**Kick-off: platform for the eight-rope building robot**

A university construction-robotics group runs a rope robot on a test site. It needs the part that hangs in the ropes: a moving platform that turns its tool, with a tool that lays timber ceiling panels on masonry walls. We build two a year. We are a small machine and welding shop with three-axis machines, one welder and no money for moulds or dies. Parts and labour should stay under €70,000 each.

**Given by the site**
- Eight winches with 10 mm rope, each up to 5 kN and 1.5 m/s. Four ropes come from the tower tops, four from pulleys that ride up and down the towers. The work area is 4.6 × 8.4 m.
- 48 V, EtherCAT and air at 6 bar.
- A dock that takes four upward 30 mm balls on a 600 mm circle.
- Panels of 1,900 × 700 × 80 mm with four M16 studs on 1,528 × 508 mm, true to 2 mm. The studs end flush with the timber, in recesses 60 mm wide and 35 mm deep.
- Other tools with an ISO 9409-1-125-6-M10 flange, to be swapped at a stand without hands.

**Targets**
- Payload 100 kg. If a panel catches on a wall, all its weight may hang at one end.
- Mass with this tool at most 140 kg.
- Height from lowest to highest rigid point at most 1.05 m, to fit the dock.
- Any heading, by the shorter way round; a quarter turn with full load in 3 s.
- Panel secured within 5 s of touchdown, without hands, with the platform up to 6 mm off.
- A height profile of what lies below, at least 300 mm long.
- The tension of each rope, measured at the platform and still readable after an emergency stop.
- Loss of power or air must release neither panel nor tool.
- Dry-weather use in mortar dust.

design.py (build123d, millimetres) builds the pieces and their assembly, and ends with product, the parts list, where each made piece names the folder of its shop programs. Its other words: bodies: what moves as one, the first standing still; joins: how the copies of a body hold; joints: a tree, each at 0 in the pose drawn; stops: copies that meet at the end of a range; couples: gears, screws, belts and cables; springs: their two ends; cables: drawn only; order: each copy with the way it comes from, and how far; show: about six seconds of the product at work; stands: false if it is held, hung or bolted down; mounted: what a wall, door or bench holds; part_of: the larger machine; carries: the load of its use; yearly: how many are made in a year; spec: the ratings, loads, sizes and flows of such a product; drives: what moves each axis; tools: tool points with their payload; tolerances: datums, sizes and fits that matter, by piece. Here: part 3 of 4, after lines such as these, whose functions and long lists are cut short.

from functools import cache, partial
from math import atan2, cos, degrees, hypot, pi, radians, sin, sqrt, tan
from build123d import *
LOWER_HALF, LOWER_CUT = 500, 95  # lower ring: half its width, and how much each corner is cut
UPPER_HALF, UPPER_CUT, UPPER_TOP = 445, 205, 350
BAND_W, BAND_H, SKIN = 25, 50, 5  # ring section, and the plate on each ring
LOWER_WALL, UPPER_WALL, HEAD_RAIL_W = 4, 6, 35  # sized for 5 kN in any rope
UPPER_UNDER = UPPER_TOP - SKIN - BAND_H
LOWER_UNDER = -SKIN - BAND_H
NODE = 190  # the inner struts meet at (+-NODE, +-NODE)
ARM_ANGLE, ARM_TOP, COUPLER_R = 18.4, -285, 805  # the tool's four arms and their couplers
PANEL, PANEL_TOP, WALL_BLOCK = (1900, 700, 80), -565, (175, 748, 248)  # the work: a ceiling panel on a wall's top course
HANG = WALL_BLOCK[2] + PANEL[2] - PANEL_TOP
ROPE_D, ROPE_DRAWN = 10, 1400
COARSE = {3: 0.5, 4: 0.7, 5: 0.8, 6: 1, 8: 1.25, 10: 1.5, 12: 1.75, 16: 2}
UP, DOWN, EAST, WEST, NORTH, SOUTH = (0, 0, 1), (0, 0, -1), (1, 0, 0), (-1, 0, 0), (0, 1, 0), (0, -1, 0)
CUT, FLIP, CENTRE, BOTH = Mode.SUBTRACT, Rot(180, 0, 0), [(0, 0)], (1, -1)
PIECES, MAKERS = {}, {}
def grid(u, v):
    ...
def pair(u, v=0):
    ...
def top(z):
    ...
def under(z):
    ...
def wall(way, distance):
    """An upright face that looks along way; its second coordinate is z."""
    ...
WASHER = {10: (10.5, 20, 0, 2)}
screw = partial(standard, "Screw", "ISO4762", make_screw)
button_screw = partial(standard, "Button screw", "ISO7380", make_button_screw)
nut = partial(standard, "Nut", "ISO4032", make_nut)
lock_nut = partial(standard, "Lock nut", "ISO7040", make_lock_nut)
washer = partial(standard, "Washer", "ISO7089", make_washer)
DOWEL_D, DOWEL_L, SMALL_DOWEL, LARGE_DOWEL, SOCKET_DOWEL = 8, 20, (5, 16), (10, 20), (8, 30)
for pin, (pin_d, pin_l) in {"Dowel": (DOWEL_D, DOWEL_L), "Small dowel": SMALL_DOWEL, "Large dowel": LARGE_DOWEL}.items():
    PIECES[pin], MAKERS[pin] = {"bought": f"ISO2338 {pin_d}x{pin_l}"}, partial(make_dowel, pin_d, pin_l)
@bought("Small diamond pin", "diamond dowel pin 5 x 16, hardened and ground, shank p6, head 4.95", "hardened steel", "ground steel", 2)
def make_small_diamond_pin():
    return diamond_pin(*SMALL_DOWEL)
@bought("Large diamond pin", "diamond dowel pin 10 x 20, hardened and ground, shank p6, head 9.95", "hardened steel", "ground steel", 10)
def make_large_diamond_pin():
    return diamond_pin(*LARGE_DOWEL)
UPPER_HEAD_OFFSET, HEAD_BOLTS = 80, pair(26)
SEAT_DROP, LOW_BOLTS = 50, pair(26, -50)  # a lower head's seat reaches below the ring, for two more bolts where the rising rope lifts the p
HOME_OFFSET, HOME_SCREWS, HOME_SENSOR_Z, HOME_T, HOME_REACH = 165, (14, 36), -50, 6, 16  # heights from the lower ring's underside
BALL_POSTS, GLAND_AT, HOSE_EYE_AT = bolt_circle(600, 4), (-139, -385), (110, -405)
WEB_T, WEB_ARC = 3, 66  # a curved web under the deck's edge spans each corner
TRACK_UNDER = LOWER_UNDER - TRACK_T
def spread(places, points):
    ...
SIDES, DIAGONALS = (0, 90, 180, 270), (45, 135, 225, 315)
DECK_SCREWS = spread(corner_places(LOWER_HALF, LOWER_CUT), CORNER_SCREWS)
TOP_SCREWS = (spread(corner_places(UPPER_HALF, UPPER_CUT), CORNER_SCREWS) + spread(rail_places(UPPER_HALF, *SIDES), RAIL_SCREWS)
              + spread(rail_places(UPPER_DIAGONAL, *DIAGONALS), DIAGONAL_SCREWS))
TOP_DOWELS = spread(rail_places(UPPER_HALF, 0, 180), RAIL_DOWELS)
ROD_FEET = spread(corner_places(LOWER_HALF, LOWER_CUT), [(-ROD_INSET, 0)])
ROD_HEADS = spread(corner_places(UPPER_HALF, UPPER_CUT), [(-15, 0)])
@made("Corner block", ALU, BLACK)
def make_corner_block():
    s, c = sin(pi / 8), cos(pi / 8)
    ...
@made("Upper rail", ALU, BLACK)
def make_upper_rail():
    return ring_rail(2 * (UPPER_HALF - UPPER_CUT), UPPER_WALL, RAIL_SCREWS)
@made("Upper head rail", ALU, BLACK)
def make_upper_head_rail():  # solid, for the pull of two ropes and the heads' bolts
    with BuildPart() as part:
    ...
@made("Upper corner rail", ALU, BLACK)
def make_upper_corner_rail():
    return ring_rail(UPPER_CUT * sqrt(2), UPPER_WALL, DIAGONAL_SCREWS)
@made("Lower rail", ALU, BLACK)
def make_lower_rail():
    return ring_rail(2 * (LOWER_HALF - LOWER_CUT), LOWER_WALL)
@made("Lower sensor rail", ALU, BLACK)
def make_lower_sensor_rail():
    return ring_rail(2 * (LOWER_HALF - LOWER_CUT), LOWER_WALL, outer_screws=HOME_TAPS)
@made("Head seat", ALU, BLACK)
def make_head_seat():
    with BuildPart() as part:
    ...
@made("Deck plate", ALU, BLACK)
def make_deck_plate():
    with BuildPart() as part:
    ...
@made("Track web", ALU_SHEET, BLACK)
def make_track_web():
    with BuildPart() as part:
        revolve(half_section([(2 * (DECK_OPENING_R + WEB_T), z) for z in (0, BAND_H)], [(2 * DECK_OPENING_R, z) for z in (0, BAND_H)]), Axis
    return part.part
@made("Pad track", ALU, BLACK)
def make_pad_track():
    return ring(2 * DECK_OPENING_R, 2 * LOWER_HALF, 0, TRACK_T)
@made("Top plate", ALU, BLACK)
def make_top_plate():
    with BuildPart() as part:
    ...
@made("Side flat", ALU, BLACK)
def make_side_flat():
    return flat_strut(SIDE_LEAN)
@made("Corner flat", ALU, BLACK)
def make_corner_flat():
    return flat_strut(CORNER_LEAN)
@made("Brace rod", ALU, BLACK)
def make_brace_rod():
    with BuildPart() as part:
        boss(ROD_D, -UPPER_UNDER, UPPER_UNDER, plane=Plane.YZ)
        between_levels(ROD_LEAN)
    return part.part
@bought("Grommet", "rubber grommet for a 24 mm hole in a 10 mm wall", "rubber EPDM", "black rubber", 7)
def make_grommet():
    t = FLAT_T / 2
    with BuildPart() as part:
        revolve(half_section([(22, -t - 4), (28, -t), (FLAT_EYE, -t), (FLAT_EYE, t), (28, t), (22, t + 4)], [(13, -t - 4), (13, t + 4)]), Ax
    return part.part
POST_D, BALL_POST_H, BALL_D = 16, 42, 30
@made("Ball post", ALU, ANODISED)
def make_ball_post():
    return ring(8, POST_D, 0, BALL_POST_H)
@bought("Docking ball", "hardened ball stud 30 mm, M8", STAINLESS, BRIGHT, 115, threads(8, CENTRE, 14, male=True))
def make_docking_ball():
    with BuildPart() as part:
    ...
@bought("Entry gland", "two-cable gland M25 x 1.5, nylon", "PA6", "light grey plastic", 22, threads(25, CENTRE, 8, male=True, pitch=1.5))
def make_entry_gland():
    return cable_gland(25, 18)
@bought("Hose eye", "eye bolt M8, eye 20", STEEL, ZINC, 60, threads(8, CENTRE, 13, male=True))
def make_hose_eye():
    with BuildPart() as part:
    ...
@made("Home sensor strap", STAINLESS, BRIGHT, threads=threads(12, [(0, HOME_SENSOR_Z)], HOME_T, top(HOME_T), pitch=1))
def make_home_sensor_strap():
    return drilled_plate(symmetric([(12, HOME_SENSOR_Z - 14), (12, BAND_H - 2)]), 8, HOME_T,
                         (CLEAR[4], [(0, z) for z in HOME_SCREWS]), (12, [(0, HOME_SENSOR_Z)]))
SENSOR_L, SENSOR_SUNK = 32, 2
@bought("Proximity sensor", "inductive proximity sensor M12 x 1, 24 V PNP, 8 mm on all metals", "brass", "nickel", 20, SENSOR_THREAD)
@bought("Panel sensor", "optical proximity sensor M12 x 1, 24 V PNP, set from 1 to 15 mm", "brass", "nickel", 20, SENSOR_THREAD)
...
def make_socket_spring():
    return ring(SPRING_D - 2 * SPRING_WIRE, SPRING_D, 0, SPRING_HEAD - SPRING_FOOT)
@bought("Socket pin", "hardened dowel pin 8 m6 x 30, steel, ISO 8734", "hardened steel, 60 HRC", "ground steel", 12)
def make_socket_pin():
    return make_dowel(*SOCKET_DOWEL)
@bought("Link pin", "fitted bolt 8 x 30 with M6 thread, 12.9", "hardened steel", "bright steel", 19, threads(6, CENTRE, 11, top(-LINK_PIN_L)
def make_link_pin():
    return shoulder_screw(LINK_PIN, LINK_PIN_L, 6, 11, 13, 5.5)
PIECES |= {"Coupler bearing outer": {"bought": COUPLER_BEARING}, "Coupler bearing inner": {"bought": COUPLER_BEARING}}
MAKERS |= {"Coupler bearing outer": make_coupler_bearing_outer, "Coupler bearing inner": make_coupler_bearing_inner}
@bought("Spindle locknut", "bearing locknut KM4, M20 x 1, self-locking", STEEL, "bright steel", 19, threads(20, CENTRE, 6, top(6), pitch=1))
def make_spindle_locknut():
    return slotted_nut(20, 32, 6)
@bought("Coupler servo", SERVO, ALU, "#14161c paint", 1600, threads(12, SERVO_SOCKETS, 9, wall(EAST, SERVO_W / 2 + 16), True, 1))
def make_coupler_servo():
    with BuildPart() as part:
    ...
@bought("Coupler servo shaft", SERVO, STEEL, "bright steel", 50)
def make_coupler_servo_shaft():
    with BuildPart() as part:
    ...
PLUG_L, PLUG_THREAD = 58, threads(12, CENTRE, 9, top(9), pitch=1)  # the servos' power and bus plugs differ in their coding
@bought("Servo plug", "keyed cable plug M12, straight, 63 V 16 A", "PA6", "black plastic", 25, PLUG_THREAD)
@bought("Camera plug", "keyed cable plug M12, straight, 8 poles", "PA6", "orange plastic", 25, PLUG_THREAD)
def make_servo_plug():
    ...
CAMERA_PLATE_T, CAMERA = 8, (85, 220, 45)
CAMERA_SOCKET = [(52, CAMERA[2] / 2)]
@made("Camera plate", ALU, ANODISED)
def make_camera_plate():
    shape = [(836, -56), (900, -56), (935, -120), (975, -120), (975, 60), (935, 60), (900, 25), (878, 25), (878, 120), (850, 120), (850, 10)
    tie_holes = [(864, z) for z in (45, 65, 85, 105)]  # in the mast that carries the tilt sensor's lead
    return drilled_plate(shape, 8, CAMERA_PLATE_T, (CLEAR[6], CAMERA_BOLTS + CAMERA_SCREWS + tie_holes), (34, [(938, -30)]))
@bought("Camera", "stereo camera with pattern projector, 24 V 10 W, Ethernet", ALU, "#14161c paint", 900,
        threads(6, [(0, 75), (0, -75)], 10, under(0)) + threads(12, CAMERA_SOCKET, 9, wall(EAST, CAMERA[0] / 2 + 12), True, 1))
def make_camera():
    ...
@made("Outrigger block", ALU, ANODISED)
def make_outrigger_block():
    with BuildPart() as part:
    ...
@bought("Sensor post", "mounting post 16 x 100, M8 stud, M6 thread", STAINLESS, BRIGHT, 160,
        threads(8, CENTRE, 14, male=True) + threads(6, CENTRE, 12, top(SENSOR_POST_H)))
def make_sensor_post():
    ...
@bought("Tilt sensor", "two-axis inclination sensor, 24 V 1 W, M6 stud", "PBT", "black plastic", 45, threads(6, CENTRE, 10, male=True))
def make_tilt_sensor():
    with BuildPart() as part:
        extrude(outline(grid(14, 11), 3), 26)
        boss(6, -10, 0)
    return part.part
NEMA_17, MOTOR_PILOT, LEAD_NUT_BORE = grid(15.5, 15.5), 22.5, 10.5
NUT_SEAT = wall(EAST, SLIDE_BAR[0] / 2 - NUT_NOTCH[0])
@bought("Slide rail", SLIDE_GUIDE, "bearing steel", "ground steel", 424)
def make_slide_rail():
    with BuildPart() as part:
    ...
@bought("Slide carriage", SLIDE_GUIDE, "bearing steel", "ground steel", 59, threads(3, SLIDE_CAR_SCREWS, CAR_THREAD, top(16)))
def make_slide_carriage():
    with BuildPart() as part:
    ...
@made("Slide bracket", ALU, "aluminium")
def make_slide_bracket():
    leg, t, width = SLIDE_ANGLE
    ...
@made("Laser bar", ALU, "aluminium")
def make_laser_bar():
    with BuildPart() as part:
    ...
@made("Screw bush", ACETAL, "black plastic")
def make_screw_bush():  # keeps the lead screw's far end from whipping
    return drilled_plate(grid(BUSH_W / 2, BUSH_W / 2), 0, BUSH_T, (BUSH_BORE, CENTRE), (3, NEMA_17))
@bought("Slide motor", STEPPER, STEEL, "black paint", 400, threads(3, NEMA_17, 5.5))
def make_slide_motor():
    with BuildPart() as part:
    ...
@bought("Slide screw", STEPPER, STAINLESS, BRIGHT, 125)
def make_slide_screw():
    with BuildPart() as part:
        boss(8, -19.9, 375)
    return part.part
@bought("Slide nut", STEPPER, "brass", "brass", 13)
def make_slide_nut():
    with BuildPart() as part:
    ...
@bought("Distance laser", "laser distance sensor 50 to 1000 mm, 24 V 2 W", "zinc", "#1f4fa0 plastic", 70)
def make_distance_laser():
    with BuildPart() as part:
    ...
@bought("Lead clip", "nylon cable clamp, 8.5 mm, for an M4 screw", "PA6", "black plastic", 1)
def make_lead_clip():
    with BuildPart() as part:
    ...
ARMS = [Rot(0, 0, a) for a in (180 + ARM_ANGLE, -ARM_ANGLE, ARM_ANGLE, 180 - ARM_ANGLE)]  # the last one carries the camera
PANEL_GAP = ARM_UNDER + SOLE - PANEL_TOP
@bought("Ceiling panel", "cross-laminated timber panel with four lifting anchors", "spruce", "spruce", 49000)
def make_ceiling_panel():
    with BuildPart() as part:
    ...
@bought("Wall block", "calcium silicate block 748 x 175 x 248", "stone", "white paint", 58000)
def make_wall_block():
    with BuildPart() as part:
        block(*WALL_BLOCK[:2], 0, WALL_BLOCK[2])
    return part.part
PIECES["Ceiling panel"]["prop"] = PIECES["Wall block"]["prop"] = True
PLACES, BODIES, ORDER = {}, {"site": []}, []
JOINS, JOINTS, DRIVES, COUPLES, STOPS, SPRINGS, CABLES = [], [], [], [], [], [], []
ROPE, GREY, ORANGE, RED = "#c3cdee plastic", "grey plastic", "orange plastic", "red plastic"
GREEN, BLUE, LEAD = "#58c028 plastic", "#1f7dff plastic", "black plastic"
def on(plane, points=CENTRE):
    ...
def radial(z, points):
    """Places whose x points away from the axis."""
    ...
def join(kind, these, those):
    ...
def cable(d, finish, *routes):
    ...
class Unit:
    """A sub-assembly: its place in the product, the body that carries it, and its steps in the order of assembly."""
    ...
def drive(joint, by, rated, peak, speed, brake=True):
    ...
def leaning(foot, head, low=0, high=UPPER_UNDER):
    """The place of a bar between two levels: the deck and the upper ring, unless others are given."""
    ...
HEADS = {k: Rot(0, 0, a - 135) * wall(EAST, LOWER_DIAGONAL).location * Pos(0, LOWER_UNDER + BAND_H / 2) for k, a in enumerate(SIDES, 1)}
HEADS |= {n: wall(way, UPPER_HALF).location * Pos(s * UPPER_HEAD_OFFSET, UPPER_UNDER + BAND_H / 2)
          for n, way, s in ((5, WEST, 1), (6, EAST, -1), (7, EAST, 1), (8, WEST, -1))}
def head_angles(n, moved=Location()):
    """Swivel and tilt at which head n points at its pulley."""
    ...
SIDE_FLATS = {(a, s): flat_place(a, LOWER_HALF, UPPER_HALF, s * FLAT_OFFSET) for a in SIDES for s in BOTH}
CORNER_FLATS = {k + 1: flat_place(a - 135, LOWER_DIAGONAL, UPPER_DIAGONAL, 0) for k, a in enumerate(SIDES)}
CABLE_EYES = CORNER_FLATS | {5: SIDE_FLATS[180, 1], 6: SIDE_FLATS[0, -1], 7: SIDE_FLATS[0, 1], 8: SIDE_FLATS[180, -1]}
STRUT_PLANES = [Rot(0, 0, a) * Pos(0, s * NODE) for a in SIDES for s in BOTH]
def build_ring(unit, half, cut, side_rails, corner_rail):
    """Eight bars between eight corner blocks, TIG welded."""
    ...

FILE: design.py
def build_outer_truss(truss):
    build_ring(truss.at(Pos(0, 0, LOWER_UNDER)), LOWER_HALF, LOWER_CUT, ("Lower sensor rail", "Lower rail"), "Head seat")
    deck = truss.put("Deck plate", [Pos(0, 0, -SKIN)])
    webs = truss.put("Track web", [Pos(0, 0, LOWER_UNDER) * Rot(0, 0, a - WEB_ARC / 2) for a in DIAGONALS], DOWN)
    track = truss.put("Pad track", [Pos(0, 0, LOWER_UNDER) * FLIP], DOWN)
    join("weld", deck + track, [f"{rail}-{k}" for rail in ("Lower sensor rail", "Lower rail") for k in (1, 2)] + webs)  # stitched
    side_flats, corner_flats = truss.put("Side flat", SIDE_FLATS.values()), truss.put("Corner flat", CORNER_FLATS.values())
    rods = truss.put("Brace rod", map(leaning, ROD_FEET, ROD_HEADS))
    # The lugs are tacked with the hub and its struts bolted on as their jig, which are then taken out for the coating
    lug = Plane.XZ.offset(-LUG_T / 2).location
    lugs = truss.put("Strut lug", [plane * Pos(LOWER_HALF - BAND_W / 2, 0) * lug for plane in STRUT_PLANES])
    join("weld", side_flats + corner_flats + rods + lugs, deck)
    upper = truss.aside("upper ring").at(Pos(0, 0, UPPER_UNDER))
    corners = build_ring(upper, UPPER_HALF, UPPER_CUT, ("Upper head rail", "Upper rail"), "Upper corner rail")
    lugs = upper.put("Strut lug", [plane * Pos(UPPER_HALF - BAND_W / 2, 0) * FLIP * lug for plane in STRUT_PLANES], DOWN)
    for k in range(8):
        join("weld", [side_flats[k], lugs[k]], [f"{('Upper head rail', 'Upper rail')[k // 2 % 2]}-{k // 4 + 1}"])
        join("weld", [rods[k]], [corners[k]])
    for k in range(4):
        join("weld", [corner_flats[k]], [f"Upper corner rail-{(k + 2) % 4 + 1}"])
    truss.fasten(button_screw(5, 12), Plane.XY, DECK_SCREWS, 15)
    truss.put("Top plate", [Pos(0, 0, UPPER_TOP - SKIN)])
    truss.fasten(button_screw(5, 12), top(UPPER_TOP), TOP_SCREWS)
    for k in range(2):
        join("press", truss.fasten("Dowel", top(UPPER_TOP - DOWEL_L), TOP_DOWELS[2 * k:2 * k + 2]), [f"Upper head rail-{k + 1}"])
    truss.fasten("Ball post", top(UPPER_TOP), BALL_POSTS)
    truss.fasten(screw(8, 20), under(UPPER_TOP - SKIN), BALL_POSTS)
    truss.fasten("Docking ball", top(UPPER_TOP + BALL_POST_H), BALL_POSTS)
    truss.fasten("Entry gland", top(UPPER_TOP), [GLAND_AT])
    truss.fasten("Hose eye", top(UPPER_TOP), [HOSE_EYE_AT])
    truss.at(Pos(*HOSE_EYE_AT)).fasten(nut(8), under(UPPER_TOP - SKIN))
    for eye in CABLE_EYES.values():
        truss.at(eye).put("Grommet", travel=30)
    for n, head in HEADS.items():
        width = BAND_W if n <= 4 else HEAD_RAIL_W
        seat = truss.at(head)  # both its faces are masked, so that plate and washers bear on bare metal
        bar = f"Head seat-{(n + 1) % 4 + 1}" if n <= 4 else f"Upper head rail-{1 if n in (6, 7) else 2}"
        join("press", seat.fasten("Large dowel", top(-LARGE_DOWEL[1] / 2)), [bar])
        seat.put("Head plate")
        bolts = HEAD_BOLTS + [(u, -v) for u, v in LOW_BOLTS if n <= 4]  # as seen from inside the ring
        seat.fasten("Seat washer", under(-width), bolts, 20)
        seat.fasten(screw(10, width + 15), under(-width - SEAT_WASHER[3]), bolts, width + 20)
    for place in on(wall(EAST, LOWER_HALF), pair(HOME_OFFSET, LOWER_UNDER)) + on(wall(WEST, LOWER_HALF), pair(HOME_OFFSET, LOWER_UNDER)):
        strap = truss.at(place)  # its sensor sees a steady post when the tool stands at 0 or 180 degrees, as a check on the encoder
        strap.put("Home sensor strap")
        strap.fasten(screw(4, 10), top(HOME_T), [(0, z) for z in HOME_SCREWS])
        strap.fasten("Proximity sensor", top(-HOME_REACH), [(0, HOME_SENSOR_Z)])
        strap.fasten("Sensor nut", top(HOME_T), [(0, HOME_SENSOR_Z)])

def build_yaw_drive(hub):
    unit = hub.aside("yaw drive", DOWN, 100)
    housing = unit.put("Yaw housing")
    join("press", unit.fasten("Small dowel", top(HUB_Z - SMALL_DOWEL[1] / 2), YAW_DOWELS[:1]), housing)
    join("press", unit.put("Small diamond pin", radial(HUB_Z, YAW_DOWELS[1:])), housing)
    join("press", unit.put("Small diamond pin", [place * FLIP for place in radial(YAW_SEAT, REDUCER_DOWEL)], DOWN), housing)
    stator = unit.put("Yaw stator", travel=100)
    _, output, wave = unit.step([unit.copy("Reducer housing"), unit.copy("Reducer output", body="tool"), unit.copy("Reducer input", body="yaw rotor")], DOWN)
    unit.fasten(screw(4, 16), under(YAW_SEAT - 9), REDUCER_BOLTS)
    rotor = unit.aside("yaw rotor", travel=120).at(body="yaw rotor")
    shaft, magnets = rotor.put("Rotor shaft"), rotor.put("Yaw rotor", travel=100)
    unit.at(body="yaw rotor").fasten(screw(3, 8), top(YAW_IN + 4), INPUT_BOLTS, 110)
    shield = unit.put("Bearing shield")
    rings = unit.step([unit.copy("Yaw bearing outer"), unit.copy("Yaw bearing inner", body="yaw rotor")])
    brake = unit.step([unit.copy("Yaw brake"), unit.copy("Yaw brake disc", body="yaw rotor")])
    unit.fasten(screw(4, 50), top(BRAKE_TOP), BRAKE_BOLTS)
    code_ring = unit.put("Encoder ring", body="yaw rotor")
    unit.put("Encoder reader")
    unit.fasten(screw(3, 16), top(BRAKE_TOP + 11), READER_SCREWS)
    join("glue", stator, housing)  # retaining compound, also on the shaft
    join("glue", magnets + brake[1:] + code_ring, shaft)
    join("press", rings[1:], shaft)  # k5; the outer ring is a push fit, shut in by the brake
    join("press", unit.fasten("Lead bush", wall(NORTH, max(YAW_HOUSING)[0] / 2), LEAD_HOLES), housing)
    flange = unit.at(body="tool")
    pinned = flange.aside("tool flange", DOWN, 80)
    disc = pinned.put("Tool flange")
    join("press", pinned.put("Small diamond pin", radial(YAW_OUT, FLANGE_DOWEL)), disc)
    join("press", pinned.put("Large diamond pin", [place * FLIP for place in radial(FLANGE_Z, TOOL_DOWEL)], DOWN), disc)
    flange.fasten(screw(4, 12), under(FLANGE_Z + FLANGE_SINK), OUTPUT_BOLTS)
    flange.put("Cable tube", way=DOWN, travel=200)
    flange.put(screw(4, 12), [place * FLIP for place in on(top(TUBE_END), TUBE_SCREWS)], DOWN)
    hub.fasten(screw(6, 20), top(HUB_Z + HUB_T), YAW_BOLTS)
    hub.step([hub.copy("Slip ring"), hub.copy("Slip ring rotor", body="tool")])
    hub.fasten(screw(4, 12), top(SLIP_RING_Z + SLIP_RING_FLANGE), SLIP_RING_SCREWS)
    changer = hub.at(body="tool")  # the slip ring's leads are plugged into it first
    changer.put("Changer master", way=DOWN)
    changer.fasten(screw(10, 50), under(CHANGER_Z + CHANGER_SINK), TOOL_BOLTS)
    hub.joint("yaw", "tool", at=(0, 0, YAW_OUT), range=[-180, 180])
    hub.joint("yaw rotor", "yaw rotor", at=(0, 0, STATOR_Z))
    COUPLES.append({"follows": "yaw rotor", "drive": "yaw", "ratio": -100, "between": [wave, output], "unit": True})
    drive("yaw", stator + magnets, 67, 157, 90)  # the reducer's ratings; the motor gives 1.4 N m x 100 x 0.65, and is limited to 15 A


RAIL_TOP = BOX_FLOOR + DIN_H
BUS_X, POWER_X, SAFETY_X, BOARD_X, TERMINALS_X, TOOL_CONVERTER_X, VALVES_X = -88, -6, -16, 82, -28, 112, (50, 108)
BOX_CONTENTS = [[("Breaker block", POWER_X), ("Board carrier", BOARD_X)], [("Converter", POWER_X), *[("Valve block", x) for x in VALVES_X]],
                [("Yaw servo drive", 50)], [("Safety terminal", SAFETY_X)]]


def build_boxes(hub):
    for k, (place, contents) in enumerate(zip(BOX_PLACES, BOX_CONTENTS), 1):
        box = hub.at(Pos(0, 0, HUB_Z + HUB_T) * place)
        shell = box.aside(f"box {k}")
        shell.put("Box base")
        for plane in BOX_GLANDS:
            shell.fasten("Box gland", plane)
            shell.at(plane.location).fasten("Gland nut", under(-BOX_WALL))
        shell.fasten("Entry strip", wall(NORTH, BOX[1] / 2), [(0, BOX_SLOT_Z)])
        rail = box.put("Mounting rail", [Pos(0, 0, BOX_FLOOR)])
        box.fasten(button_screw(5, 12), top(BOX_FLOOR + 1), DIN_SCREWS)
        for piece, x in [("Bus module", BUS_X), *contents]:
            join("snap", box.put(piece, [Pos(x, 0, RAIL_TOP)]), rail)
            if piece == "Board carrier":
                carrier = box.at(Pos(x, 0, RAIL_TOP + CARRIER_H))
                carrier.put("Fuse board")
                carrier.fasten(screw(3, 8), top(1.6), BOARD_SCREWS)
        box.put("Box lid")
        box.fasten("Lid screw", top(BOX[3] - LID_SINK), lid_screws(*BOX[:2]), 120)


def build_inner_truss(platform):
    hub = platform.aside("hub", DOWN, 500)
    upright = Plane.XZ.location
    beams = hub.put("Hub beam", [Pos(0, s * NODE) * upright for s in BOTH])
    cross_beams = hub.put("Hub cross beam", [Rot(0, 0, 90) * Pos(0, -s * NODE) * upright for s in BOTH])
    join("weld", beams, cross_beams)
    for s, beam in zip(BOTH, cross_beams):
        join("weld", hub.put("Hanger", on(top(NODE_TOP), [(s * NODE, NODE), (s * NODE, -NODE)])), [beam])
    plate = hub.put("Hub plate", [Pos(0, 0, HUB_Z)], travel=250)
    hub.fasten(screw(6, 20), top(HUB_Z + HUB_T), HUB_SCREWS)
    join("glue", hub.fasten("Work light", under(HUB_Z), [(0, 220), (0, -220)]), plate)
    hub.fasten("Hub grommet", top(HUB_Z + HUB_T), CABLE_WAYS)
    build_yaw_drive(hub)
    build_boxes(hub)
    platform.fasten(button_screw(8, 20), top(UPPER_TOP), grid(NODE, NODE))
    for k, plane in enumerate(STRUT_PLANES):
        for piece, (out, rise), z in (("Upper strut", UPPER_STRUT, NODE_HIGH), ("Lower strut", LOWER_STRUT, NODE_LOW)):
            strut = platform.at(plane * Pos(NODE_PIN + out / 2, 0, z + rise / 2) * Rot(0, -degrees(atan2(rise, out)), 0))
            half, hand = hypot(out, rise) / 2, Rot(180 * (k % 2), 0, 0)
            if rise > 0:
                strut.put(piece, [hand], DOWN, 60)
            else:  # it is pushed on to the deck's lug, then swung up to the node
                swing = {"at": strut.point(half, 0, 0), "axis": strut.way(SOUTH), "angle": 17}
                platform.at(plane).step([strut.copy(piece, hand)], turn=swing, path=[tuple(Vector(platform.at(plane).way(WEST)) * 160), (0, 0, -300)])
            for way in (NORTH, SOUTH):
                strut.at(hand).fasten("Strut pin", wall(way, STRUT_PIN_L - FORK_W / 2), [(half, 0)], 45)


def build_rope_head(platform, n):
    """A swivel on an angular contact pair, a cross pin on needles, the load cell and the rope's end."""
    (swivel, tilt), mount = head_angles(n), platform.at(HEADS[n])
    head = mount.aside(f"head {n}")
    shaft = head.at(Rot(0, 0, swivel), f"head {n} shaft")
    link = shaft.at(Pos(0, 0, HEAD_PIN) * Rot(0, tilt, 0), f"head {n} link")
    head.put("Head housing")
    rings = head.step([head.copy("Head bearing outer"), shaft.copy("Head bearing inner")], DOWN, 100)
    spindle = shaft.put("Head shaft")
    shaft.put("Head locknut", [Pos(0, 0, HEAD_BEARING[0]) * FLIP], DOWN)
    head.put("Head sleeve", way=DOWN)
    join("press", rings[1:] + shaft.put("Needle bearing", on(Plane.XZ, [(0, HEAD_PIN)]), NORTH), spindle)  # the pair's outer rings are a push fit
    link.put("Head clevis")
    link.fasten("Head pin", wall(NORTH, CLEVIS_W / 2))
    link.fasten(lock_nut(12), wall(SOUTH, CLEVIS_W / 2))
    cell = link.at(Pos(0, 0, CLEVIS_END) * Rot(0, 0, 180 * ((link.way(NORTH)[2] > 0) == (n > 4))))  # its lead points to the other ring
    cell.put("Load cell")
    cell.put("Rope end", [Pos(0, 0, CELL_L)])
    mount.fasten(washer(10), top(HEAD_FLANGE), HEAD_SCREWS, 30)
    mount.fasten(screw(10, 30), top(HEAD_FLANGE + WASHER[10][3]), HEAD_SCREWS, 30)
    # The rope sets both axes. The swivel's bearing turns all round, but the load cell's lead allows only the half turn that the rope asks
    raised = {"after": {f"head {n} tilt": round(30 - tilt)}} if n > 6 else {}  # a full turn passes the neighbouring head
    mount.joint(f"head {n} swivel", shaft.body, at=(0, 0, HEAD_BEARING[0]), holds_by="load", **raised)
    shaft.joint(f"head {n} tilt", link.body, at=(0, 0, HEAD_PIN), axis=NORTH, range=[round(limit - tilt, 1) for limit in HEAD_TILT], holds_by="load")
    return cell


# ---------------------------------------------------------------- tool
TOOL_BOX_PLACE = Pos(0, BOX_BACK, BOX_TOP - TOOL_BOX[1] / 2) * Plane.XZ.location
SLIDE_PLACE = Pos(0, 0, ARM_UNDER - TOOL_PLATE_T) * FLIP


def build_floating_socket(bell, spindle, k):
    """The upper pin rises in the spindle's slots, the link rocks on it, and the socket rocks on the link."""
    rising, link, socket = (bell.at(body=f"{name} {k}") for name in ("link pin", "link", "socket"))
    group = socket.aside(f"socket {k}", DOWN, 100)
    cup = group.put("Coupler socket")
    group.put("Coupler link", body=link.body)
    join("press", group.fasten("Socket pin", wall(EAST, -SOCKET_DOWEL[1] / 2), [(0, SOCKET_PIN_Z)]), cup)
    spring = group.put("Socket spring", [Pos(0, 0, SPRING_FOOT)], body=link.body)
    pin = rising.fasten("Link pin", wall(NORTH, LINK_PIN_L / 2), [(0, LINK_PIN_Z)])
    rising.fasten(lock_nut(6), wall(SOUTH, LINK_PIN_L / 2), [(0, LINK_PIN_Z)])
    SPRINGS.append({"copy": spring[0], "from": [bell.body, bell.point(0, 0, SPRING_HEAD)], "to": [socket.body, bell.point(0, 0, SPRING_FOOT)]})
    bell.joint(f"socket {k} rise", rising.body, "slide", (0, 0, LINK_PIN_Z), range=[0, SOCKET_TRAVEL], holds_by="load")
    STOPS.extend({"joint": f"socket {k} rise", "at": end, "between": pin + spindle} for end in (0, SOCKET_TRAVEL))
    rock = {"tilt": [-WOBBLE, WOBBLE], "lean": [-WOBBLE, WOBBLE], "turn": [-WOBBLE, WOBBLE]}
    for carrier, moved, z in ((rising, link, LINK_PIN_Z), (link, socket, SOCKET_PIN_Z)):  # it floats until its thread is on the anchor
        carrier.joint(f"{moved.body} wobble", moved.body, "ball", (0, 0, z), range=rock, holds_by="load", after={f"socket {k} rise": SOCKET_TRAVEL})


def build_coupler(arm, k):
    seat = arm.at(Pos(COUPLER_R, 0, ARM_UNDER))
    for x, _ in SERVO_BOLTS[2:]:
        seat.put("Arm spacer", [Pos(x, 0, ARM_WALL)], EAST, 130)
    unit, turning = seat.aside(f"coupler {k}", DOWN, 80), f"spindle {k}"
    unit.put("Coupler plate")
    floor = Pos(0, 0, -SEAT_DEPTH)
    rings = unit.step([unit.copy("Coupler bearing outer", floor), unit.copy("Coupler bearing inner", floor, turning)])
    spindle = unit.put("Coupler spindle", way=DOWN, body=turning)
    join("press", rings[1:], spindle)  # k5; the outer ring is a push fit, shut in by the arm
    unit.put("Spindle locknut", [floor * Pos(0, 0, 12)], body=turning)
    seat.joint(f"coupler {k}", turning)
    build_floating_socket(unit.at(body=turning), spindle, k)
    for way in (NORTH, SOUTH):
        unit.fasten("Coupler cheek", wall(way, COUPLER_PLATE[1] / 2))
        if way == NORTH:
            unit.put("Foot bar", [Pos(x, 0, z) for x, z in FOOT_BARS], SOUTH)
        unit.fasten(screw(5, 16), wall(way, COUPLER_PLATE[1] / 2 + CHEEK_T), CHEEK_SCREWS + FOOT_BARS)
    unit.put("Panel sensor", [Pos(x, 0, SOLE + SENSOR_SUNK) for x, _ in FOOT_BARS], DOWN)
    for x, z in FOOT_BARS:
        unit.step([unit.copy("Sensor nut", Pos(x, 0, z + FOOT_W / 2))], path=[(0, 0, 20), tuple(Vector(unit.way(EAST)) * x)])
    servo = arm.at(Pos(COUPLER_R, 0, ARM_TOP))
    by = servo.step([servo.copy("Coupler servo"), servo.copy("Coupler servo shaft", body=turning)])
    servo.fasten(screw(5, 80), top(8), SERVO_BOLTS, 260)
    servo.fasten("Servo plug", wall(EAST, SERVO_W / 2 + 7), SERVO_SOCKETS)
    for way in (NORTH, SOUTH):
        for hole in (1, 2) if k == 4 else (1,):
            seat.at(Pos(-hole * ARM_PITCH, 0)).fasten("Arm grommet", wall(way, ARM_W / 2), [(0, ARM_H / 2)])
    drive(f"coupler {k}", by, 6, 18, 1800)  # 0.64 N m x 10 x 0.95


def build_outrigger(arm):
    def nuts_inside(face, d, points):
        """They come in through the arm's open end."""
        for u, v in points:
            face.step([face.copy(lock_nut(d), Pos(u, v, -ARM_WALL) * FLIP)], path=[tuple(Vector(face.way(DOWN)) * 10), tuple(Vector(face.way(EAST)) * 80)])

    post = arm.at(Pos(OUTRIGGER_R, 0))
    post.put("Outrigger block")
    post.fasten(screw(5, 35), top(OUTRIGGER_H), OUTRIGGER_SCREWS)
    nuts_inside(post, 5, OUTRIGGER_SCREWS)
    post.fasten("Sensor post", top(OUTRIGGER_H), SENSOR_POST_AT)
    post.fasten("Tilt sensor", top(OUTRIGGER_H + SENSOR_POST_H), SENSOR_POST_AT)
    side = arm.at(Plane.XZ.offset(ARM_W / 2).location)
    side.put("Camera plate")
    side.fasten(screw(6, 20), top(CAMERA_PLATE_T), CAMERA_BOLTS)
    nuts_inside(side, 6, CAMERA_BOLTS)
    camera = side.at(Pos(CAMERA_SCREWS[0][0], -ARM_H / 2) * FLIP)
    camera.put("Camera")
    camera.fasten("Camera plug", wall(EAST, CAMERA[0] / 2 + 3), CAMERA_SOCKET)
    side.fasten(screw(6, 16), top(CAMERA_PLATE_T), CAMERA_SCREWS)


def build_laser_slide(slide):
    slide.step([slide.copy("Slide rail"), slide.copy("Slide carriage", body="lasers")])
    slide.fasten(screw(3, 10), top(5.5), SLIDE_RAIL_SCREWS)
    brackets = slide.put("Slide bracket", SLIDE_ENDS)
    slide.fasten(screw(4, 10), top(SLIDE_ANGLE[1]), spread(SLIDE_ENDS, SLIDE_FOOT_SCREWS))
    rider = slide.aside("laser bar").at(body="lasers")
    bar = rider.put("Laser bar")
    flange = rider.at(NUT_SEAT.location * Pos(*SLIDE_SCREW_AT))
    lead_nut = flange.put("Slide nut")
    flange.fasten(screw(3, 10), top(3.5), LEAD_NUT_SCREWS)
    for way in (NORTH, SOUTH):
        rider.fasten("Distance laser", wall(way, SLIDE_BAR[1] / 2))
        rider.fasten(screw(4, 30), wall(way, SLIDE_BAR[1] / 2 + 20), LASER_SCREWS)
    rider.fasten("Lead clip", top(SLIDE_BAR[3]), [LEAD_CLIP_AT])
    rider.fasten(screw(4, 10), top(SLIDE_BAR[3] + 2.5), [LEAD_CLIP_AT])
    slide.at(body="lasers").fasten(screw(3, 25), top(SLIDE_BAR[3] - CAR_SINK), SLIDE_CAR_SCREWS)
    motor = slide.at(wall(EAST, -SLIDE_STOP - SLIDE_ANGLE[1]).location * Pos(*SLIDE_SCREW_AT))
    by = motor.step([motor.copy("Slide motor"), motor.copy("Slide screw", body="laser screw")], DOWN, 420)
    motor.fasten(screw(3, 10), top(SLIDE_ANGLE[1]), NEMA_17, 15)
    far_end = slide.at(wall(EAST, SLIDE_STOP).location * Pos(*SLIDE_SCREW_AT))
    far_end.fasten("Screw bush", top(SLIDE_ANGLE[1]))
    far_end.fasten(screw(3, 12), under(0), NEMA_17, 15)
    reach = SLIDE_STOP - SLIDE_BAR[0] / 2
    slide.joint("laser slide", "lasers", "slide", (0, 0, 16), EAST, range=[-reach, reach])
    motor.joint("laser screw", "laser screw")
    STOPS.extend({"joint": "laser slide", "at": s * reach, "between": [bar[0], bracket]} for s, bracket in zip(BOTH, brackets))
    COUPLES.append({"follows": "laser screw", "drive": "laser slide", "ratio": -360 / 8, "between": [by[1], lead_nut[0]], "unit": True})
    drive("laser slide", by, 40, 120, 200, brake=False)  # 0.1 N m at 1500 rpm, through a screw of 55 % efficiency


def build_tool(platform):
    tool = platform.aside("tool", DOWN, 150).at(body="tool")
    plates = tool.put("Tool bottom plate", [Pos(0, 0, ARM_UNDER) * FLIP])
    arms = tool.put("Tool arm", [arm * Pos(0, 0, ARM_TOP) for arm in ARMS[:3]]) + tool.put("Camera arm", [ARMS[3] * Pos(0, 0, ARM_TOP)])
    plates = plates + tool.put("Tool top plate", [Pos(0, 0, ARM_TOP)])
    join("weld", arms, plates)
    brace = leaning((BRACE_HEAD_R + BRACE_RISE * tan(radians(BRACE_LEAN)), 0), (BRACE_HEAD_R, 0), NECK_FOOT, NECK_HEAD)
    uprights, flange = tool.put("Tool neck") + tool.put("Neck brace", [arm * brace for arm in ARMS]), tool.put("Neck flange")
    join("weld", uprights, plates[1:] + flange)
    for arm, place in zip(arms, ARMS):
        post = tool.put("Steady post", [place * Pos(STEADY_R, 0)])
        join("weld", post, [arm])
    for k, place in enumerate(ARMS, 1):
        post = tool.at(place * Pos(STEADY_R, 0))
        join("press", post.put("Post plug"), [f"Steady post-{k}"])
        pad = post.aside(f"pad {k}")
        pad.fasten("Steady pad", top(TRACK_UNDER - PAD_GAP - PAD_H))
        pad.put(nut(8), [Pos(0, 0, STEADY_TOP + PLUG_CAP)], DOWN)
    tool.put("Box strap", [Pos(0, 0, ARM_TOP + TOOL_PLATE_T) * place for place in STRAP_PLACES])
    tool.fasten(screw(6, 10), top(ARM_TOP + TOOL_PLATE_T + STRAP_T), spread(STRAP_PLACES, STRAP_SCREWS))
    box = tool.at(TOOL_BOX_PLACE)
    box.put("Tool box base")
    box.fasten("Tool entry strip", wall(SOUTH, TOOL_BOX[1] / 2), [(0, BOX_SLOT_Z)])
    rail = box.put("Mounting rail", [Pos(0, 0, BOX_FLOOR)])
    box.fasten(screw(5, 16), top(BOX_FLOOR + 1), DIN_SCREWS)
    box.fasten(lock_nut(5), under(-STRAP_T), DIN_SCREWS, 20)
    for piece, x in (("Tool terminals", TERMINALS_X), ("Converter", TOOL_CONVERTER_X)):
        join("snap", box.put(piece, [Pos(x, 0, RAIL_TOP)]), rail)
    box.put("Tool box lid")
    box.fasten(screw(4, 40), top(TOOL_BOX[3] - LID_SINK), lid_screws(*TOOL_BOX[:2]))
    join("press", tool.put("Large diamond pin", radial(NECK_TOP, TOOL_DOWEL)), flange)
    tool.put("Changer tool plate")
    tool.fasten(screw(10, 35), top(CHANGER_Z - CHANGER_SINK), TOOL_BOLTS)
    build_laser_slide(tool.at(SLIDE_PLACE))
    switch = tool.at(SLIDE_PLACE * STAND_SWITCH_PLACE)
    switch.put("Stand sensor")
    switch.fasten(screw(4, 25), top(STAND_SWITCH[2]), STAND_SWITCH_SCREWS)
    for k, place in enumerate(ARMS, 1):
        build_coupler(tool.at(place), k)
    build_outrigger(tool.at(ARMS[3] * Pos(0, 0, ARM_TOP)))
    return tool


def swing(distance):
    """The angle about the far centre that carries the platform so far along the site."""
    return round(degrees(distance / TRAVEL_RADIUS), 2)


SITE_LENGTH, TRAVEL_RADIUS = 8400, 150000
TRAVEL_CENTRE = Vector(-TRAVEL_RADIUS, SITE_LENGTH / 2)
SITE = Unit(Location(), "site", ORDER)
SITE.put("Wall block", on(Plane.XY, pair((PANEL[0] - WALL_BLOCK[0]) / 2)))
SITE.put("Ceiling panel", [Pos(0, 0, HANG + PANEL_TOP)], body="panel")
PLATFORM = SITE.aside("platform").at(Pos(0, 0, HANG), "platform")
# The frame's eight winches (5 kN and 1.5 m/s each, 15 m of rope) keep the platform level and move it over 4.6 x 8.4 m. With 100 kg every rope stays
# between 100 N and 5 kN over both ranges below; the whole lift is for the middle of the site, and here at its edge it ends at 900 mm.
PLATFORM.at(body="site").joint("ropes", "platform", "turn-slide", TRAVEL_CENTRE, hosted=True, after={"ropes.turn": swing(SITE_LENGTH / 2)},
                               range={"slide": [-2600, 1700], "turn": [swing(-500), swing(SITE_LENGTH)]})
build_outer_truss(PLATFORM)
build_inner_truss(PLATFORM)
CELLS = {n: build_rope_head(PLATFORM, n) for n in HEADS}
TOOL = build_tool(PLATFORM)
TOOL.joint("panel", "panel", "slide", (0, 0, PANEL_TOP), DOWN, range=[-PANEL_GAP, 0], loose=True)


# ---------------------------------------------------------------- ropes, cables and hoses
# Ropes, supply cables and air hose run on to the site frame; they are drawn to about 1.5 m from the platform
BOXES = [PLATFORM.at(Pos(0, 0, HUB_Z + HUB_T) * place) for place in BOX_PLACES]
FRONT, RIGHT, BACK, LEFT = BOXES
LANES = {box: entry_lanes(ENTRY_L) for box in BOXES} | {TOOL: entry_lanes(TOOL_ENTRY_L)}
CROSSING_R = 75
CELL_LOOP = {FRONT: 115, BACK: 140}  # how far a lower load cell's lead bows out, so that it follows its head's swivel
COIL_R, COIL_TURNS, COIL_LINE = 41, 40, [(-415, 720, 1010), (-230, 0, 600), (118, -420, 436)]  # far end, sag, near end


def backward(route):
    return [[body, point, *[[-v for v in way] for way in ways]] for body, point, *ways in reversed(route)]


def free_lane(lanes, x):
    """Takes the nearest free place in an entry strip."""
    return lanes.pop(min(range(len(lanes)), key=lambda k: abs(lanes[k] - x)))


def entry(box, x):
    lane = free_lane(LANES[box], x)
    return box.route((lane, BOX[1] / 2 - 8, BOX_SLOT_Z, NORTH), (lane, BOX[1] / 2 + 12, BOX_SLOT_Z, NORTH))


def out_of(box, x):
    """From a module's terminals out through the box's entry, toward the hub."""
    return box.route((x, 50, BOX_SLOT_Z, NORTH)) + entry(box, x)


def coil():
    far, sag, near = map(Vector, COIL_LINE)
    count, points = 6 * COIL_TURNS, []
    for k in range(count + 1):
        t, a = k / count, k * pi / 3
        along = (sag - far) * (2 - 2 * t) + (near - sag) * 2 * t
        side = along.cross(Vector(UP)).normalized()
        down = along.cross(side).normalized()
        middle = far * (1 - t) ** 2 + sag * 2 * t * (1 - t) + near * t * t
        points.append((*(middle + (down * cos(a) + side * sin(a)) * COIL_R), (side * cos(a) - down * sin(a)) * COIL_R + along / (2 * pi * COIL_TURNS)))
    return points


def wire_supply():
    x, y = GLAND_AT
    for d, finish, v, terminal in ((10, "yellow plastic", 3.7, POWER_X), (7, GREY, -5.2, BUS_X)):  # down along a strut and round its hanger, clear of the lids
        cable(d, finish, PLATFORM.route((-646, 380 - v, 957 - v), (-590, 90 - v, 705 - v), (-458, -150 - v, 536 - v), (-356, -250 - v, 496 - v),
                                        (-215, -352 - v, 468 - v), (x, y + v, 378, DOWN), (x, y + v, 342, DOWN), (x - 32, y + 8 + v, 309, (-1, 0.4, -0.2)),
                                        (-200, -335, 262 + v, (0, 1, -1)), (-205, -265, 192 + v, (-0.2, 1, -0.6)), (-220, -197, 169 + v, NORTH),
                                        (-190, -166, 169 + v, EAST), (terminal - 35, -140, 169 + v, EAST)), backward(out_of(FRONT, terminal)))
    x, y = HOSE_EYE_AT
    eye_z = UPPER_TOP + 19
    # A cord inside the coiled hose carries it to the eye; the hose's spare length lies round the yaw drive
    cable(2, RED, PLATFORM.route(*[(u, v, z - 8) for u, v, z, _ in coil()[3::6]], (x, y, eye_z + 18)))
    spare = [(96 * cos(a), 96 * sin(a), -5 - 7 * a, (-sin(a), cos(a), -0.07)) for a in (k * pi / 2 for k in range(9))]
    cable(10, BLUE, PLATFORM.route(
        *coil(), (84, -392, 392, (0, 1, -0.4)), (x, y + 12, eye_z, SOUTH), (x, y - 12, eye_z, SOUTH),
        (150, -462, 392, EAST), (196, -425, 408, NORTH), (150, -392, 385, WEST), (128, -450, 364, (-0.3, -1, -0.2)),
        (150, -525, 362, EAST), (190, -490, 366, NORTH), (130, -458, 348, (-1, 0, -0.2)), (82, -470, 310, DOWN), (122, -480, 268, EAST),
        (166, -478, 312, UP), (112, -476, 372, WEST), (58, -462, 310, (-0.2, 0, -1)), (95, -462, 256, EAST), (150, -440, 215, (0.2, 0.2, -1)),
        (172, -432, 135, DOWN), (150, -390, 96, (-0.3, 1, -0.1)), (112, -215, 58, (0, 1, -0.2)), *spare, (120, 95, 20, UP), (120, 95, 125, UP)),
        backward(out_of(RIGHT, VALVES_X[0])))
    cable(6, BLUE, RIGHT.route((VALVES_X[0], -50, 35, SOUTH), (sum(VALVES_X) / 2, -79, 35, EAST), (VALVES_X[1], -50, 35, NORTH)))


def wire_boxes():
    def link(d, finish, a, b, height):
        """From box to box, round the slip ring."""
        start, end = (atan2(route[-1][1][1], route[-1][1][0]) for route in (a, b))
        middle = start + ((end - start + pi) % (2 * pi) - pi) / 2
        cable(d, finish, a, PLATFORM.route((CROSSING_R * cos(middle), CROSSING_R * sin(middle), height)), backward(b))

    for k, (a, b) in enumerate(zip(BOXES, BOXES[1:])):
        link(6, GREEN, out_of(a, BUS_X + 32), out_of(b, BUS_X), 192 + 8 * k)
    link(8, ORANGE, out_of(FRONT, POWER_X + 14), out_of(BACK, 10), 208)
    link(6, ORANGE, out_of(FRONT, POWER_X + 22), out_of(RIGHT, POWER_X - 12), 190)
    link(5, LEAD, out_of(LEFT, SAFETY_X - 12), out_of(BACK, 90), 180)
    for k, x in enumerate(VALVES_X):
        link(5, LEAD, out_of(LEFT, SAFETY_X - 4 + 8 * k), out_of(RIGHT, x - 14), 140 + 7 * k)
    link(5, LEAD, out_of(LEFT, SAFETY_X + 12), out_of(FRONT, POWER_X - 20), 165)
    for d, finish, x in ((6, GREEN, 40), (4, RED, 28)):
        cable(d, finish, BACK.route((BUS_X + x, -50, x, SOUTH), (60 - x, -50, x, NORTH)))
    board_z, x = RAIL_TOP + CARRIER_H + 8, BOARD_X + BOARD_INPUT
    link(5, RED, out_of(RIGHT, POWER_X + 12), FRONT.route((x, -33, board_z, SOUTH), (x, -62, 55, UP), (x - 20, -10, 72, NORTH)) + entry(FRONT, x - 25), 152)
    cable(4, RED, FRONT.route((BOARD_X + BOARD_OUTPUTS[0], 33, board_z, NORTH), (0, 78, 22, WEST), (BUS_X + 16, 50, 30, SOUTH)))
    for k, box in enumerate(BOXES[1:], 1):
        x = BOARD_X + BOARD_OUTPUTS[k]
        link(4, RED, FRONT.route((x, 33, board_z, NORTH)) + entry(FRONT, x), out_of(box, BUS_X + 16), 170 + 9 * k)
    for d, finish, x, way, z, inner in ((7, ORANGE, 75, 116, MOTOR_LEAD_Z, 41), (4, GREEN, 55, 103, SENSOR_LEAD_Z + 2, 45.5), (4, LEAD, 35, 92, SENSOR_LEAD_Z - 2, 48)):
        cable(d, finish, out_of(BACK, x), PLATFORM.route((-way, 112, 122, DOWN), (-55, 125, z - 22, EAST), (0, 78, z, SOUTH), (0, inner, z, SOUTH)))
    for s, x in ((1, BUS_X + 28), (-1, BUS_X + 40)):
        cable(5, LEAD, out_of(LEFT, x), PLATFORM.route((-122, s * 92, 125, DOWN), (-130, s * 150, 62, (0, s, 0)), (-160, s * 205, 62, (-0.4, s, 0)),
                                                       (-140, s * 220, HUB_Z - 4, EAST)))


def wire_sensors():
    for n, box, side in ((1, FRONT, -1), (2, FRONT, 1), (3, BACK, -1), (4, BACK, 1), (5, LEFT, 1), (6, RIGHT, -1), (7, RIGHT, 1), (8, LEFT, -1)):
        cell, eye, inward = CELLS[n], PLATFORM.at(CABLE_EYES[n]), (-side, 0, 0)
        cable(ROPE_D, ROPE, cell.route((0, 0, CELL_L + ROPE_END_L, UP), (0, 0, CELL_L + ROPE_END_L + ROPE_DRAWN, UP)))
        if n <= 4:
            slack = cell.route((0, CELL_LOOP[box], -30, DOWN)) + PLATFORM.at(HEADS[n]).route((0, 115, 20, (0, 0.6, -1)))
            inside = []
        else:
            slack = PLATFORM.at(HEADS[n]).route((0, -225, 150, DOWN))
            inside = box.route((side * 150, -122, 26, (side, 0, 0)), (side * 208, -92, 34, NORTH))
        cable(5, GREY, cell.route((0, CELL_W / 2 + 14, CELL_L / 2, NORTH)), slack, eye.route((0, 0, 12, DOWN), (0, 0, -10, DOWN)), inside,
              box.route((side * 175, -60, 38, inward), (side * 146, -60, 38, inward), (BUS_X + 30 * side, -50, 38, NORTH)))
    for box in (RIGHT, LEFT):
        for s, x in ((1, BUS_X - 12), (-1, BUS_X - 20)):
            side = PLATFORM.at(Rot(0, 0, 180 * (box is LEFT)))
            z = LOWER_UNDER + HOME_SENSOR_Z
            cable(4, LEAD, side.route((LOWER_HALF + SENSOR_L - HOME_REACH, s * HOME_OFFSET, z, EAST), (536, s * HOME_OFFSET, z + 30, UP), (512, s * 145, -5, UP),
                                      (470, s * 150, 28, (-1, 0, 0.2)), (210, s * 140, 62, WEST), (150, s * 130, 62, WEST), (108, s * 126, 125, UP)),
                  backward(out_of(box, x)))


def wire_tool():
    mid_z, slot_y, box_under = ARM_TOP - ARM_H / 2, BOX_BACK - BOX_SLOT_Z, BOX_TOP - TOOL_BOX[1]

    def terminal(x):
        lane = free_lane(LANES[TOOL], 1.3 * x)
        return TOOL.route((TERMINALS_X + 0.78 * x, slot_y, BOX_TOP - TOOL_BOX[1] / 2 - 50, DOWN), (lane, slot_y, box_under + 7, DOWN), (lane, slot_y, box_under - 8, DOWN))

    def between_plates(x):
        return terminal(x) + TOOL.route((1.3 * x - 50, slot_y + 5, box_under - 85 - x % 25, (-1, 1, 0)), (0.6 * x, -122, box_under - 8, (0, 1, 1.3)))

    # The lasers' leads leave the box beside the middle of the stroke and hang in a loop to the clip, long enough for both ends
    slide, rider = TOOL.at(SLIDE_PLACE), TOOL.at(SLIDE_PLACE, "lasers")
    clip_x, clip_y, clip_z = LEAD_CLIP_AT[0] + LEAD_CLIP_EYE[0], LEAD_CLIP_AT[1], SLIDE_BAR[3] + LEAD_CLIP_EYE[1]
    for s, x, onward in ((1, 10, [(28, 2, 50, EAST), (50, 50, 50, NORTH)]), (-1, 0, [(14, -20, 50), (48, -60, 48, SOUTH)])):
        cable(4, LEAD, terminal(x), slide.route((1.3 * x, 215, 40, UP), (x, 160, 88, SOUTH)),
              rider.route((clip_x + 2 * s, 78, 78, (0, -1, -0.4)), (clip_x + 2 * s, clip_y + 5, clip_z, SOUTH), (clip_x + 2 * s, clip_y - 5, clip_z, SOUTH),
                          *onward, (22, s * (SLIDE_BAR[1] / 2 + 10), 45, WEST)))
    # Motor supply, logic supply, bus, safety signals and air reach the changer through the slip ring; below it they turn with the cable tube
    for d, finish, box, module, z, (x, y), lane in ((9, ORANGE, FRONT, POWER_X - 11, 170, (5, 0), 10), (5, RED, FRONT, POWER_X + 6, 190, (-6.5, 0), 20),
                                                    (6, GREEN, FRONT, BUS_X + 42, 150, (-1.5, -5.8), -20), (4, LEAD, LEFT, SAFETY_X + 19, 160, (4.5, 7.2), None),
                                                    (6, BLUE, RIGHT, VALVES_X[1] + 8, 200, (-1.5, 5.8), None)):
        cable(d, finish, out_of(box, module), box.route((0, BOX_R - SLIP_RING_D / 2, z - SLIP_RING_Z, NORTH)))
        cable(d, finish, TOOL.route((x, y, SLIP_RING_END, DOWN), (x, y, CONTACTS_Z, DOWN)))
        neck = TOOL.route((x, y, NECK_TOP - SPIGOT_H, DOWN), (x, y, ARM_TOP + 10, DOWN), (x, -60, mid_z - y, SOUTH))
        if lane:
            cable(d, finish, neck, backward(between_plates(lane)))
        elif finish == LEAD:
            cable(d, finish, neck, slide.route((60, 125, -25, EAST), (190, 124, 8, (1, -0.3, 0.3)), (262, 50, 12, SOUTH)),
                  slide.at(STAND_SWITCH_PLACE).route((STAND_SWITCH[0] / 2, 0, 10, WEST)))
    for finish, x in ((ORANGE, 12), (LEAD, 4), (RED, -4), (LEAD, -12)):  # single cores: 48 V and 24 V, each with its return
        cable(3, finish, TOOL.at(TOOL_BOX_PLACE).route((TOOL_CONVERTER_X + x, 50, 45 + x, NORTH), (55 - x, 50, 45 + x, SOUTH)))
    for k, (place, inner) in enumerate(zip(ARMS, (-1, 1, -1, 1))):
        arm, sign = TOOL.at(place), (-1, 1, 1, -1)[k]

        def along_arm(lane, side, hole=1, dz=0):
            r, y = COUPLER_R - hole * ARM_PITCH, side * 6 * (1 + lane // 2 % 2)
            return between_plates(sign * (18 + 10 * lane + 62 * (k < 2))) + arm.route(
                (ARM_ROOT - 15, y, mid_z + dz, EAST), (r - 40, y, mid_z + dz, EAST), (r, side * 36, mid_z + dz, (0, side, 0)), (r, side * 44, mid_z + dz, (0, side, 0)))

        plug_r, plug_z = COUPLER_R + SERVO_W / 2 + 7 + PLUG_L, ARM_TOP + SERVO_SOCKETS[0][1]
        for lane, (finish, s) in enumerate(((GREEN, 1), (ORANGE, -1))):
            cable(7, finish, along_arm(lane, inner, dz=4 * s), arm.route((COUPLER_R + 10, inner * 62, plug_z - 70 + 12 * s, (1, 0, 0.5)),
                  (plug_r + 50 - 16 * s, inner * 40, plug_z - 22, (0.3, -inner, 0.4)), (plug_r, inner * s * SERVO_SOCKETS[0][0], plug_z, WEST)))
        for lane, (x, _) in enumerate(FOOT_BARS, 2):
            tail = ARM_UNDER + SOLE + SENSOR_SUNK + SENSOR_L
            cable(4, LEAD, along_arm(lane, -inner, dz=x / 15), arm.route((COUPLER_R + 1.1 * x, -inner * 52, tail + 22, (x / 150, inner, 0)), (COUPLER_R + x, 0, tail, DOWN)))
    camera_r, camera_y = CAMERA_SCREWS[0][0] + CAMERA[0] / 2 + 3 + PLUG_L, (CAMERA[2] - ARM_W) / 2
    cable(6, LEAD, along_arm(4, 1, 2, -4), arm.route((860, 75, -455, (1, 0, -0.5)), (1030, 20, -498, EAST), (1115, -5, -430, UP), (camera_r, camera_y, mid_z - 52, WEST)))
    cable(5, LEAD, along_arm(5, -1, 2, 5), arm.route((810, -64, -245, (1, 0, 0.6)), (864, -53, -200, UP), (878, -68, -155, (1, 0, 1)),
          (OUTRIGGER_R + SENSOR_POST_AT[0][0], -43, ARM_TOP + OUTRIGGER_H + SENSOR_POST_H + 13, NORTH)))
    cable(5, LEAD, terminal(-125), slide.route((-195, 140, 40, (-0.5, -1, 0)), (-SLIDE_STOP - 40, SLIDE_SCREW_AT[0] + 21, SLIDE_SCREW_AT[1], SOUTH)))


wire_supply()
wire_boxes()
wire_sensors()
wire_tool()


# ---------------------------------------------------------------- the work cycle
def travel(rise, along=0):
    """The platform hoisted and carried along the site, with every head following its rope."""
    moved = Pos(TRAVEL_CENTRE) * Rot(0, 0, swing(along)) * Pos(-TRAVEL_CENTRE) * Pos(0, 0, rise)
    move = {"ropes.slide": rise, "ropes.turn": swing(along)}
    for n in HEADS:
        for axis, now, then in zip(("swivel", "tilt"), head_angles(n), head_angles(n, moved)):
            move[f"head {n} {axis}"] = round((then - now + 180) % 360 - 180, 1)
    return move

def take_up(depth, screwed=0):
    """The platform lowered on to the panel; the anchors push the sockets back, less the length that these are screwed on."""
    move = travel(-depth) | {"panel": -depth}
    for k in range(1, 5):
        move |= {f"socket {k} rise": max(0, depth - PANEL_GAP + ENGAGED) - screwed, f"coupler {k}": -360 * screwed / COARSE[16]}
    return move


SHOW = [
    {"move": take_up(PANEL_GAP - ENGAGED) | {"laser slide": 165}, "seconds": 0.6},  # the lasers take the panel's height and slope; the camera has found its place
    {"move": take_up(PANEL_GAP), "seconds": 0.2},  # sets its feet down
    {"move": take_up(PANEL_GAP, ENGAGED) | {"laser slide": -100}, "seconds": 0.8},  # screws the sockets on
    {"move": travel(400), "seconds": 0.8},  # lifts the panel
    {"move": travel(400, 700) | {"yaw": 90}, "seconds": 1.1},  # carries and turns it
    {"move": travel(400) | {"yaw": 180, "laser slide": 0}, "seconds": 1.1},
    {"move": travel(-PANEL_GAP), "seconds": 0.8},  # lays it on the walls
    {"move": take_up(PANEL_GAP), "seconds": 0.8},  # lets go
    {"move": take_up(PANEL_GAP - ENGAGED), "seconds": 0.2},
    {"move": take_up(0), "seconds": 0.3},
]


@cache
def shape(piece):
    return MAKERS[piece]()


def copies(piece):
    return [place * shape(piece) for place in PLACES[piece]]


if __name__ == "__main__":
    assembly = Compound(children=[
        *copies("Corner block"),  # Corner block
        *copies("Upper rail"),  # Upper rail
        *copies("Upper head rail"),  # Upper head rail
        *copies("Upper corner rail"),  # Upper corner rail
        *copies("Lower rail"),  # Lower rail
        *copies("Lower sensor rail"),  # Lower sensor rail
        *copies("Head seat"),  # Head seat
        *copies("Deck plate"),  # Deck plate
        *copies("Track web"),  # Track web
        *copies("Pad track"),  # Pad track
        *copies("Top plate"),  # Top plate
        *copies("Side flat"),  # Side flat
        *copies("Corner flat"),  # Corner flat
        *copies("Brace rod"),  # Brace rod
        *copies("Grommet"),  # Grommet
        *copies("Ball post"),  # Ball post
        *copies("Docking ball"),  # Docking ball
        *copies("Entry gland"),  # Entry gland
        *copies("Hose eye"),  # Hose eye
        *copies("Home sensor strap"),  # Home sensor strap
        *copies("Panel sensor"),  # Panel sensor
        *copies("Proximity sensor"),  # Proximity sensor
        *copies("Sensor nut"),  # Sensor nut
        *copies("Strut lug"),  # Strut lug
        *copies("Lower strut"),  # Lower strut
        *copies("Upper strut"),  # Upper strut
        *copies("Strut pin"),  # Strut pin
        *copies("Hub beam"),  # Hub beam
        *copies("Hub cross beam"),  # Hub cross beam
        *copies("Hanger"),  # Hanger
        *copies("Hub plate"),  # Hub plate
        *copies("Head plate"),  # Head plate
        *copies("Seat washer"),  # Seat washer
        *copies("Head housing"),  # Head housing
        *copies("Head sleeve"),  # Head sleeve
        *copies("Head shaft"),  # Head shaft
        *copies("Head clevis"),  # Head clevis
        *copies("Head bearing outer"),  # Head bearing outer
        *copies("Head bearing inner"),  # Head bearing inner
        *copies("Head locknut"),  # Head locknut
        *copies("Needle bearing"),  # Needle bearing
        *copies("Head pin"),  # Head pin
        *copies("Load cell"),  # Load cell
        *copies("Rope end"),  # Rope end
        *copies("Yaw housing"),  # Yaw housing
        *copies("Rotor shaft"),  # Rotor shaft
        *copies("Bearing shield"),  # Bearing shield
        *copies("Tool flange"),  # Tool flange
        *copies("Cable tube"),  # Cable tube
        *copies("Slip ring"),  # Slip ring
        *copies("Slip ring rotor"),  # Slip ring rotor
        *copies("Lead bush"),  # Lead bush
        *copies("Hub grommet"),  # Hub grommet
        *copies("Reducer housing"),  # Reducer housing
        *copies("Reducer output"),  # Reducer output
        *copies("Reducer input"),  # Reducer input
        *copies("Yaw stator"),  # Yaw stator
        *copies("Yaw rotor"),  # Yaw rotor
        *copies("Yaw bearing outer"),  # Yaw bearing outer
        *copies("Yaw bearing inner"),  # Yaw bearing inner
        *copies("Yaw brake"),  # Yaw brake
        *copies("Yaw brake disc"),  # Yaw brake disc
        *copies("Encoder ring"),  # Encoder ring
        *copies("Encoder reader"),  # Encoder reader
        *copies("Changer master"),  # Changer master
        *copies("Changer tool plate"),  # Changer tool plate
        *copies("Box base"),  # Box base
        *copies("Box lid"),  # Box lid
        *copies("Lid screw"),  # Lid screw
        *copies("Tool box base"),  # Tool box base
        *copies("Tool box lid"),  # Tool box lid
        *copies("Box gland"),  # Box gland
        *copies("Gland nut"),  # Gland nut
        *copies("Entry strip"),  # Entry strip
        *copies("Tool entry strip"),  # Tool entry strip
        *copies("Mounting rail"),  # Mounting rail
        *copies("Bus module"),  # Bus module
        *copies("Converter"),  # Converter
        *copies("Breaker block"),  # Breaker block
        *copies("Yaw servo drive"),  # Yaw servo drive
        *copies("Valve block"),  # Valve block
        *copies("Safety terminal"),  # Safety terminal
        *copies("Tool terminals"),  # Tool terminals
        *copies("Board carrier"),  # Board carrier
        *copies("Fuse board"),  # Fuse board
        *copies("Work light"),  # Work light
        *copies("Tool arm"),  # Tool arm
        *copies("Camera arm"),  # Camera arm
        *copies("Arm grommet"),  # Arm grommet
        *copies("Arm spacer"),  # Arm spacer
        *copies("Tool top plate"),  # Tool top plate
        *copies("Tool bottom plate"),  # Tool bottom plate
        *copies("Tool neck"),  # Tool neck
        *copies("Neck brace"),  # Neck brace
        *copies("Neck flange"),  # Neck flange
        *copies("Steady post"),  # Steady post
        *copies("Post plug"),  # Post plug
        *copies("Steady pad"),  # Steady pad
        *copies("Stand sensor"),  # Stand sensor
        *copies("Box strap"),  # Box strap
        *copies("Coupler plate"),  # Coupler plate
        *copies("Coupler cheek"),  # Coupler cheek
        *copies("Foot bar"),  # Foot bar
        *copies("Coupler spindle"),  # Coupler spindle
        *copies("Coupler link"),  # Coupler link
        *copies("Coupler socket"),  # Coupler socket
        *copies("Socket spring"),  # Socket spring
        *copies("Link pin"),  # Link pin
        *copies("Socket pin"),  # Socket pin
        *copies("Coupler bearing outer"),  # Coupler bearing outer
        *copies("Coupler bearing inner"),  # Coupler bearing inner
        *copies("Spindle locknut"),  # Spindle locknut
        *copies("Coupler servo"),  # Coupler servo
        *copies("Coupler servo shaft"),  # Coupler servo shaft
        *copies("Camera plug"),  # Camera plug
        *copies("Servo plug"),  # Servo plug
        *copies("Camera plate"),  # Camera plate
        *copies("Camera"),  # Camera
        *copies("Outrigger block"),  # Outrigger block
        *copies("Sensor post"),  # Sensor post
        *copies("Tilt sensor"),  # Tilt sensor
        *copies("Slide rail"),  # Slide rail
        *copies("Slide carriage"),  # Slide carriage
        *copies("Slide bracket"),  # Slide bracket
        *copies("Laser bar"),  # Laser bar
        *copies("Screw bush"),  # Screw bush
        *copies("Slide motor"),  # Slide motor
        *copies("Slide screw"),  # Slide screw
        *copies("Slide nut"),  # Slide nut
        *copies("Distance laser"),  # Distance laser
        *copies("Lead clip"),  # Lead clip
        *copies("Ceiling panel"),  # Ceiling panel
        *copies("Wall block"),  # Wall block
        *copies("Button screw M5x12"),  # Button screw M5x12
        *copies("Button screw M8x20"),  # Button screw M8x20
        *copies("Dowel"),  # Dowel
        *copies("Small dowel"),  # Small dowel
        *copies("Large dowel"),  # Large dowel
        *copies("Small diamond pin"),  # Small diamond pin
        *copies("Large diamond pin"),  # Large diamond pin
        *copies("Lock nut M5"),  # Lock nut M5
        *copies("Lock nut M6"),  # Lock nut M6
        *copies("Lock nut M12"),  # Lock nut M12
        *copies("Nut M8"),  # Nut M8
        *copies("Screw M3x8"),  # Screw M3x8
        *copies("Screw M3x10"),  # Screw M3x10
        *copies("Screw M3x12"),  # Screw M3x12
        *copies("Screw M3x16"),  # Screw M3x16
        *copies("Screw M3x25"),  # Screw M3x25
        *copies("Screw M4x10"),  # Screw M4x10
        *copies("Screw M4x12"),  # Screw M4x12
        *copies("Screw M4x16"),  # Screw M4x16
        *copies("Screw M4x25"),  # Screw M4x25
        *copies("Screw M4x30"),  # Screw M4x30
        *copies("Screw M4x40"),  # Screw M4x40
        *copies("Screw M4x50"),  # Screw M4x50
        *copies("Screw M5x16"),  # Screw M5x16
        *copies("Screw M5x35"),  # Screw M5x35
        *copies("Screw M5x80"),  # Screw M5x80
        *copies("Screw M6x10"),  # Screw M6x10
        *copies("Screw M6x16"),  # Screw M6x16
        *copies("Screw M6x20"),  # Screw M6x20
        *copies("Screw M8x20"),  # Screw M8x20
        *copies("Screw M10x30"),  # Screw M10x30
        *copies("Screw M10x35"),  # Screw M10x35
        *copies("Screw M10x40"),  # Screw M10x40
        *copies("Screw M10x50"),  # Screw M10x50
        *copies("Washer M10"),  # Washer M10
    ])

product = {
    "name": "Cable-driven construction robot platform",
    "yearly": 2,  # a research machine, built to order
    "pieces": PIECES,
    "bodies": BODIES,
    "joins": JOINS,
    "joints": JOINTS,
    "stops": STOPS,
    "springs": SPRINGS,
    "couples": COUPLES,
    "drives": DRIVES,
    "tools": [{"on": "Tool bottom plate-1", "at": TOOL.point(0, 0, ARM_UNDER + SOLE), "payload_kg": 100}],
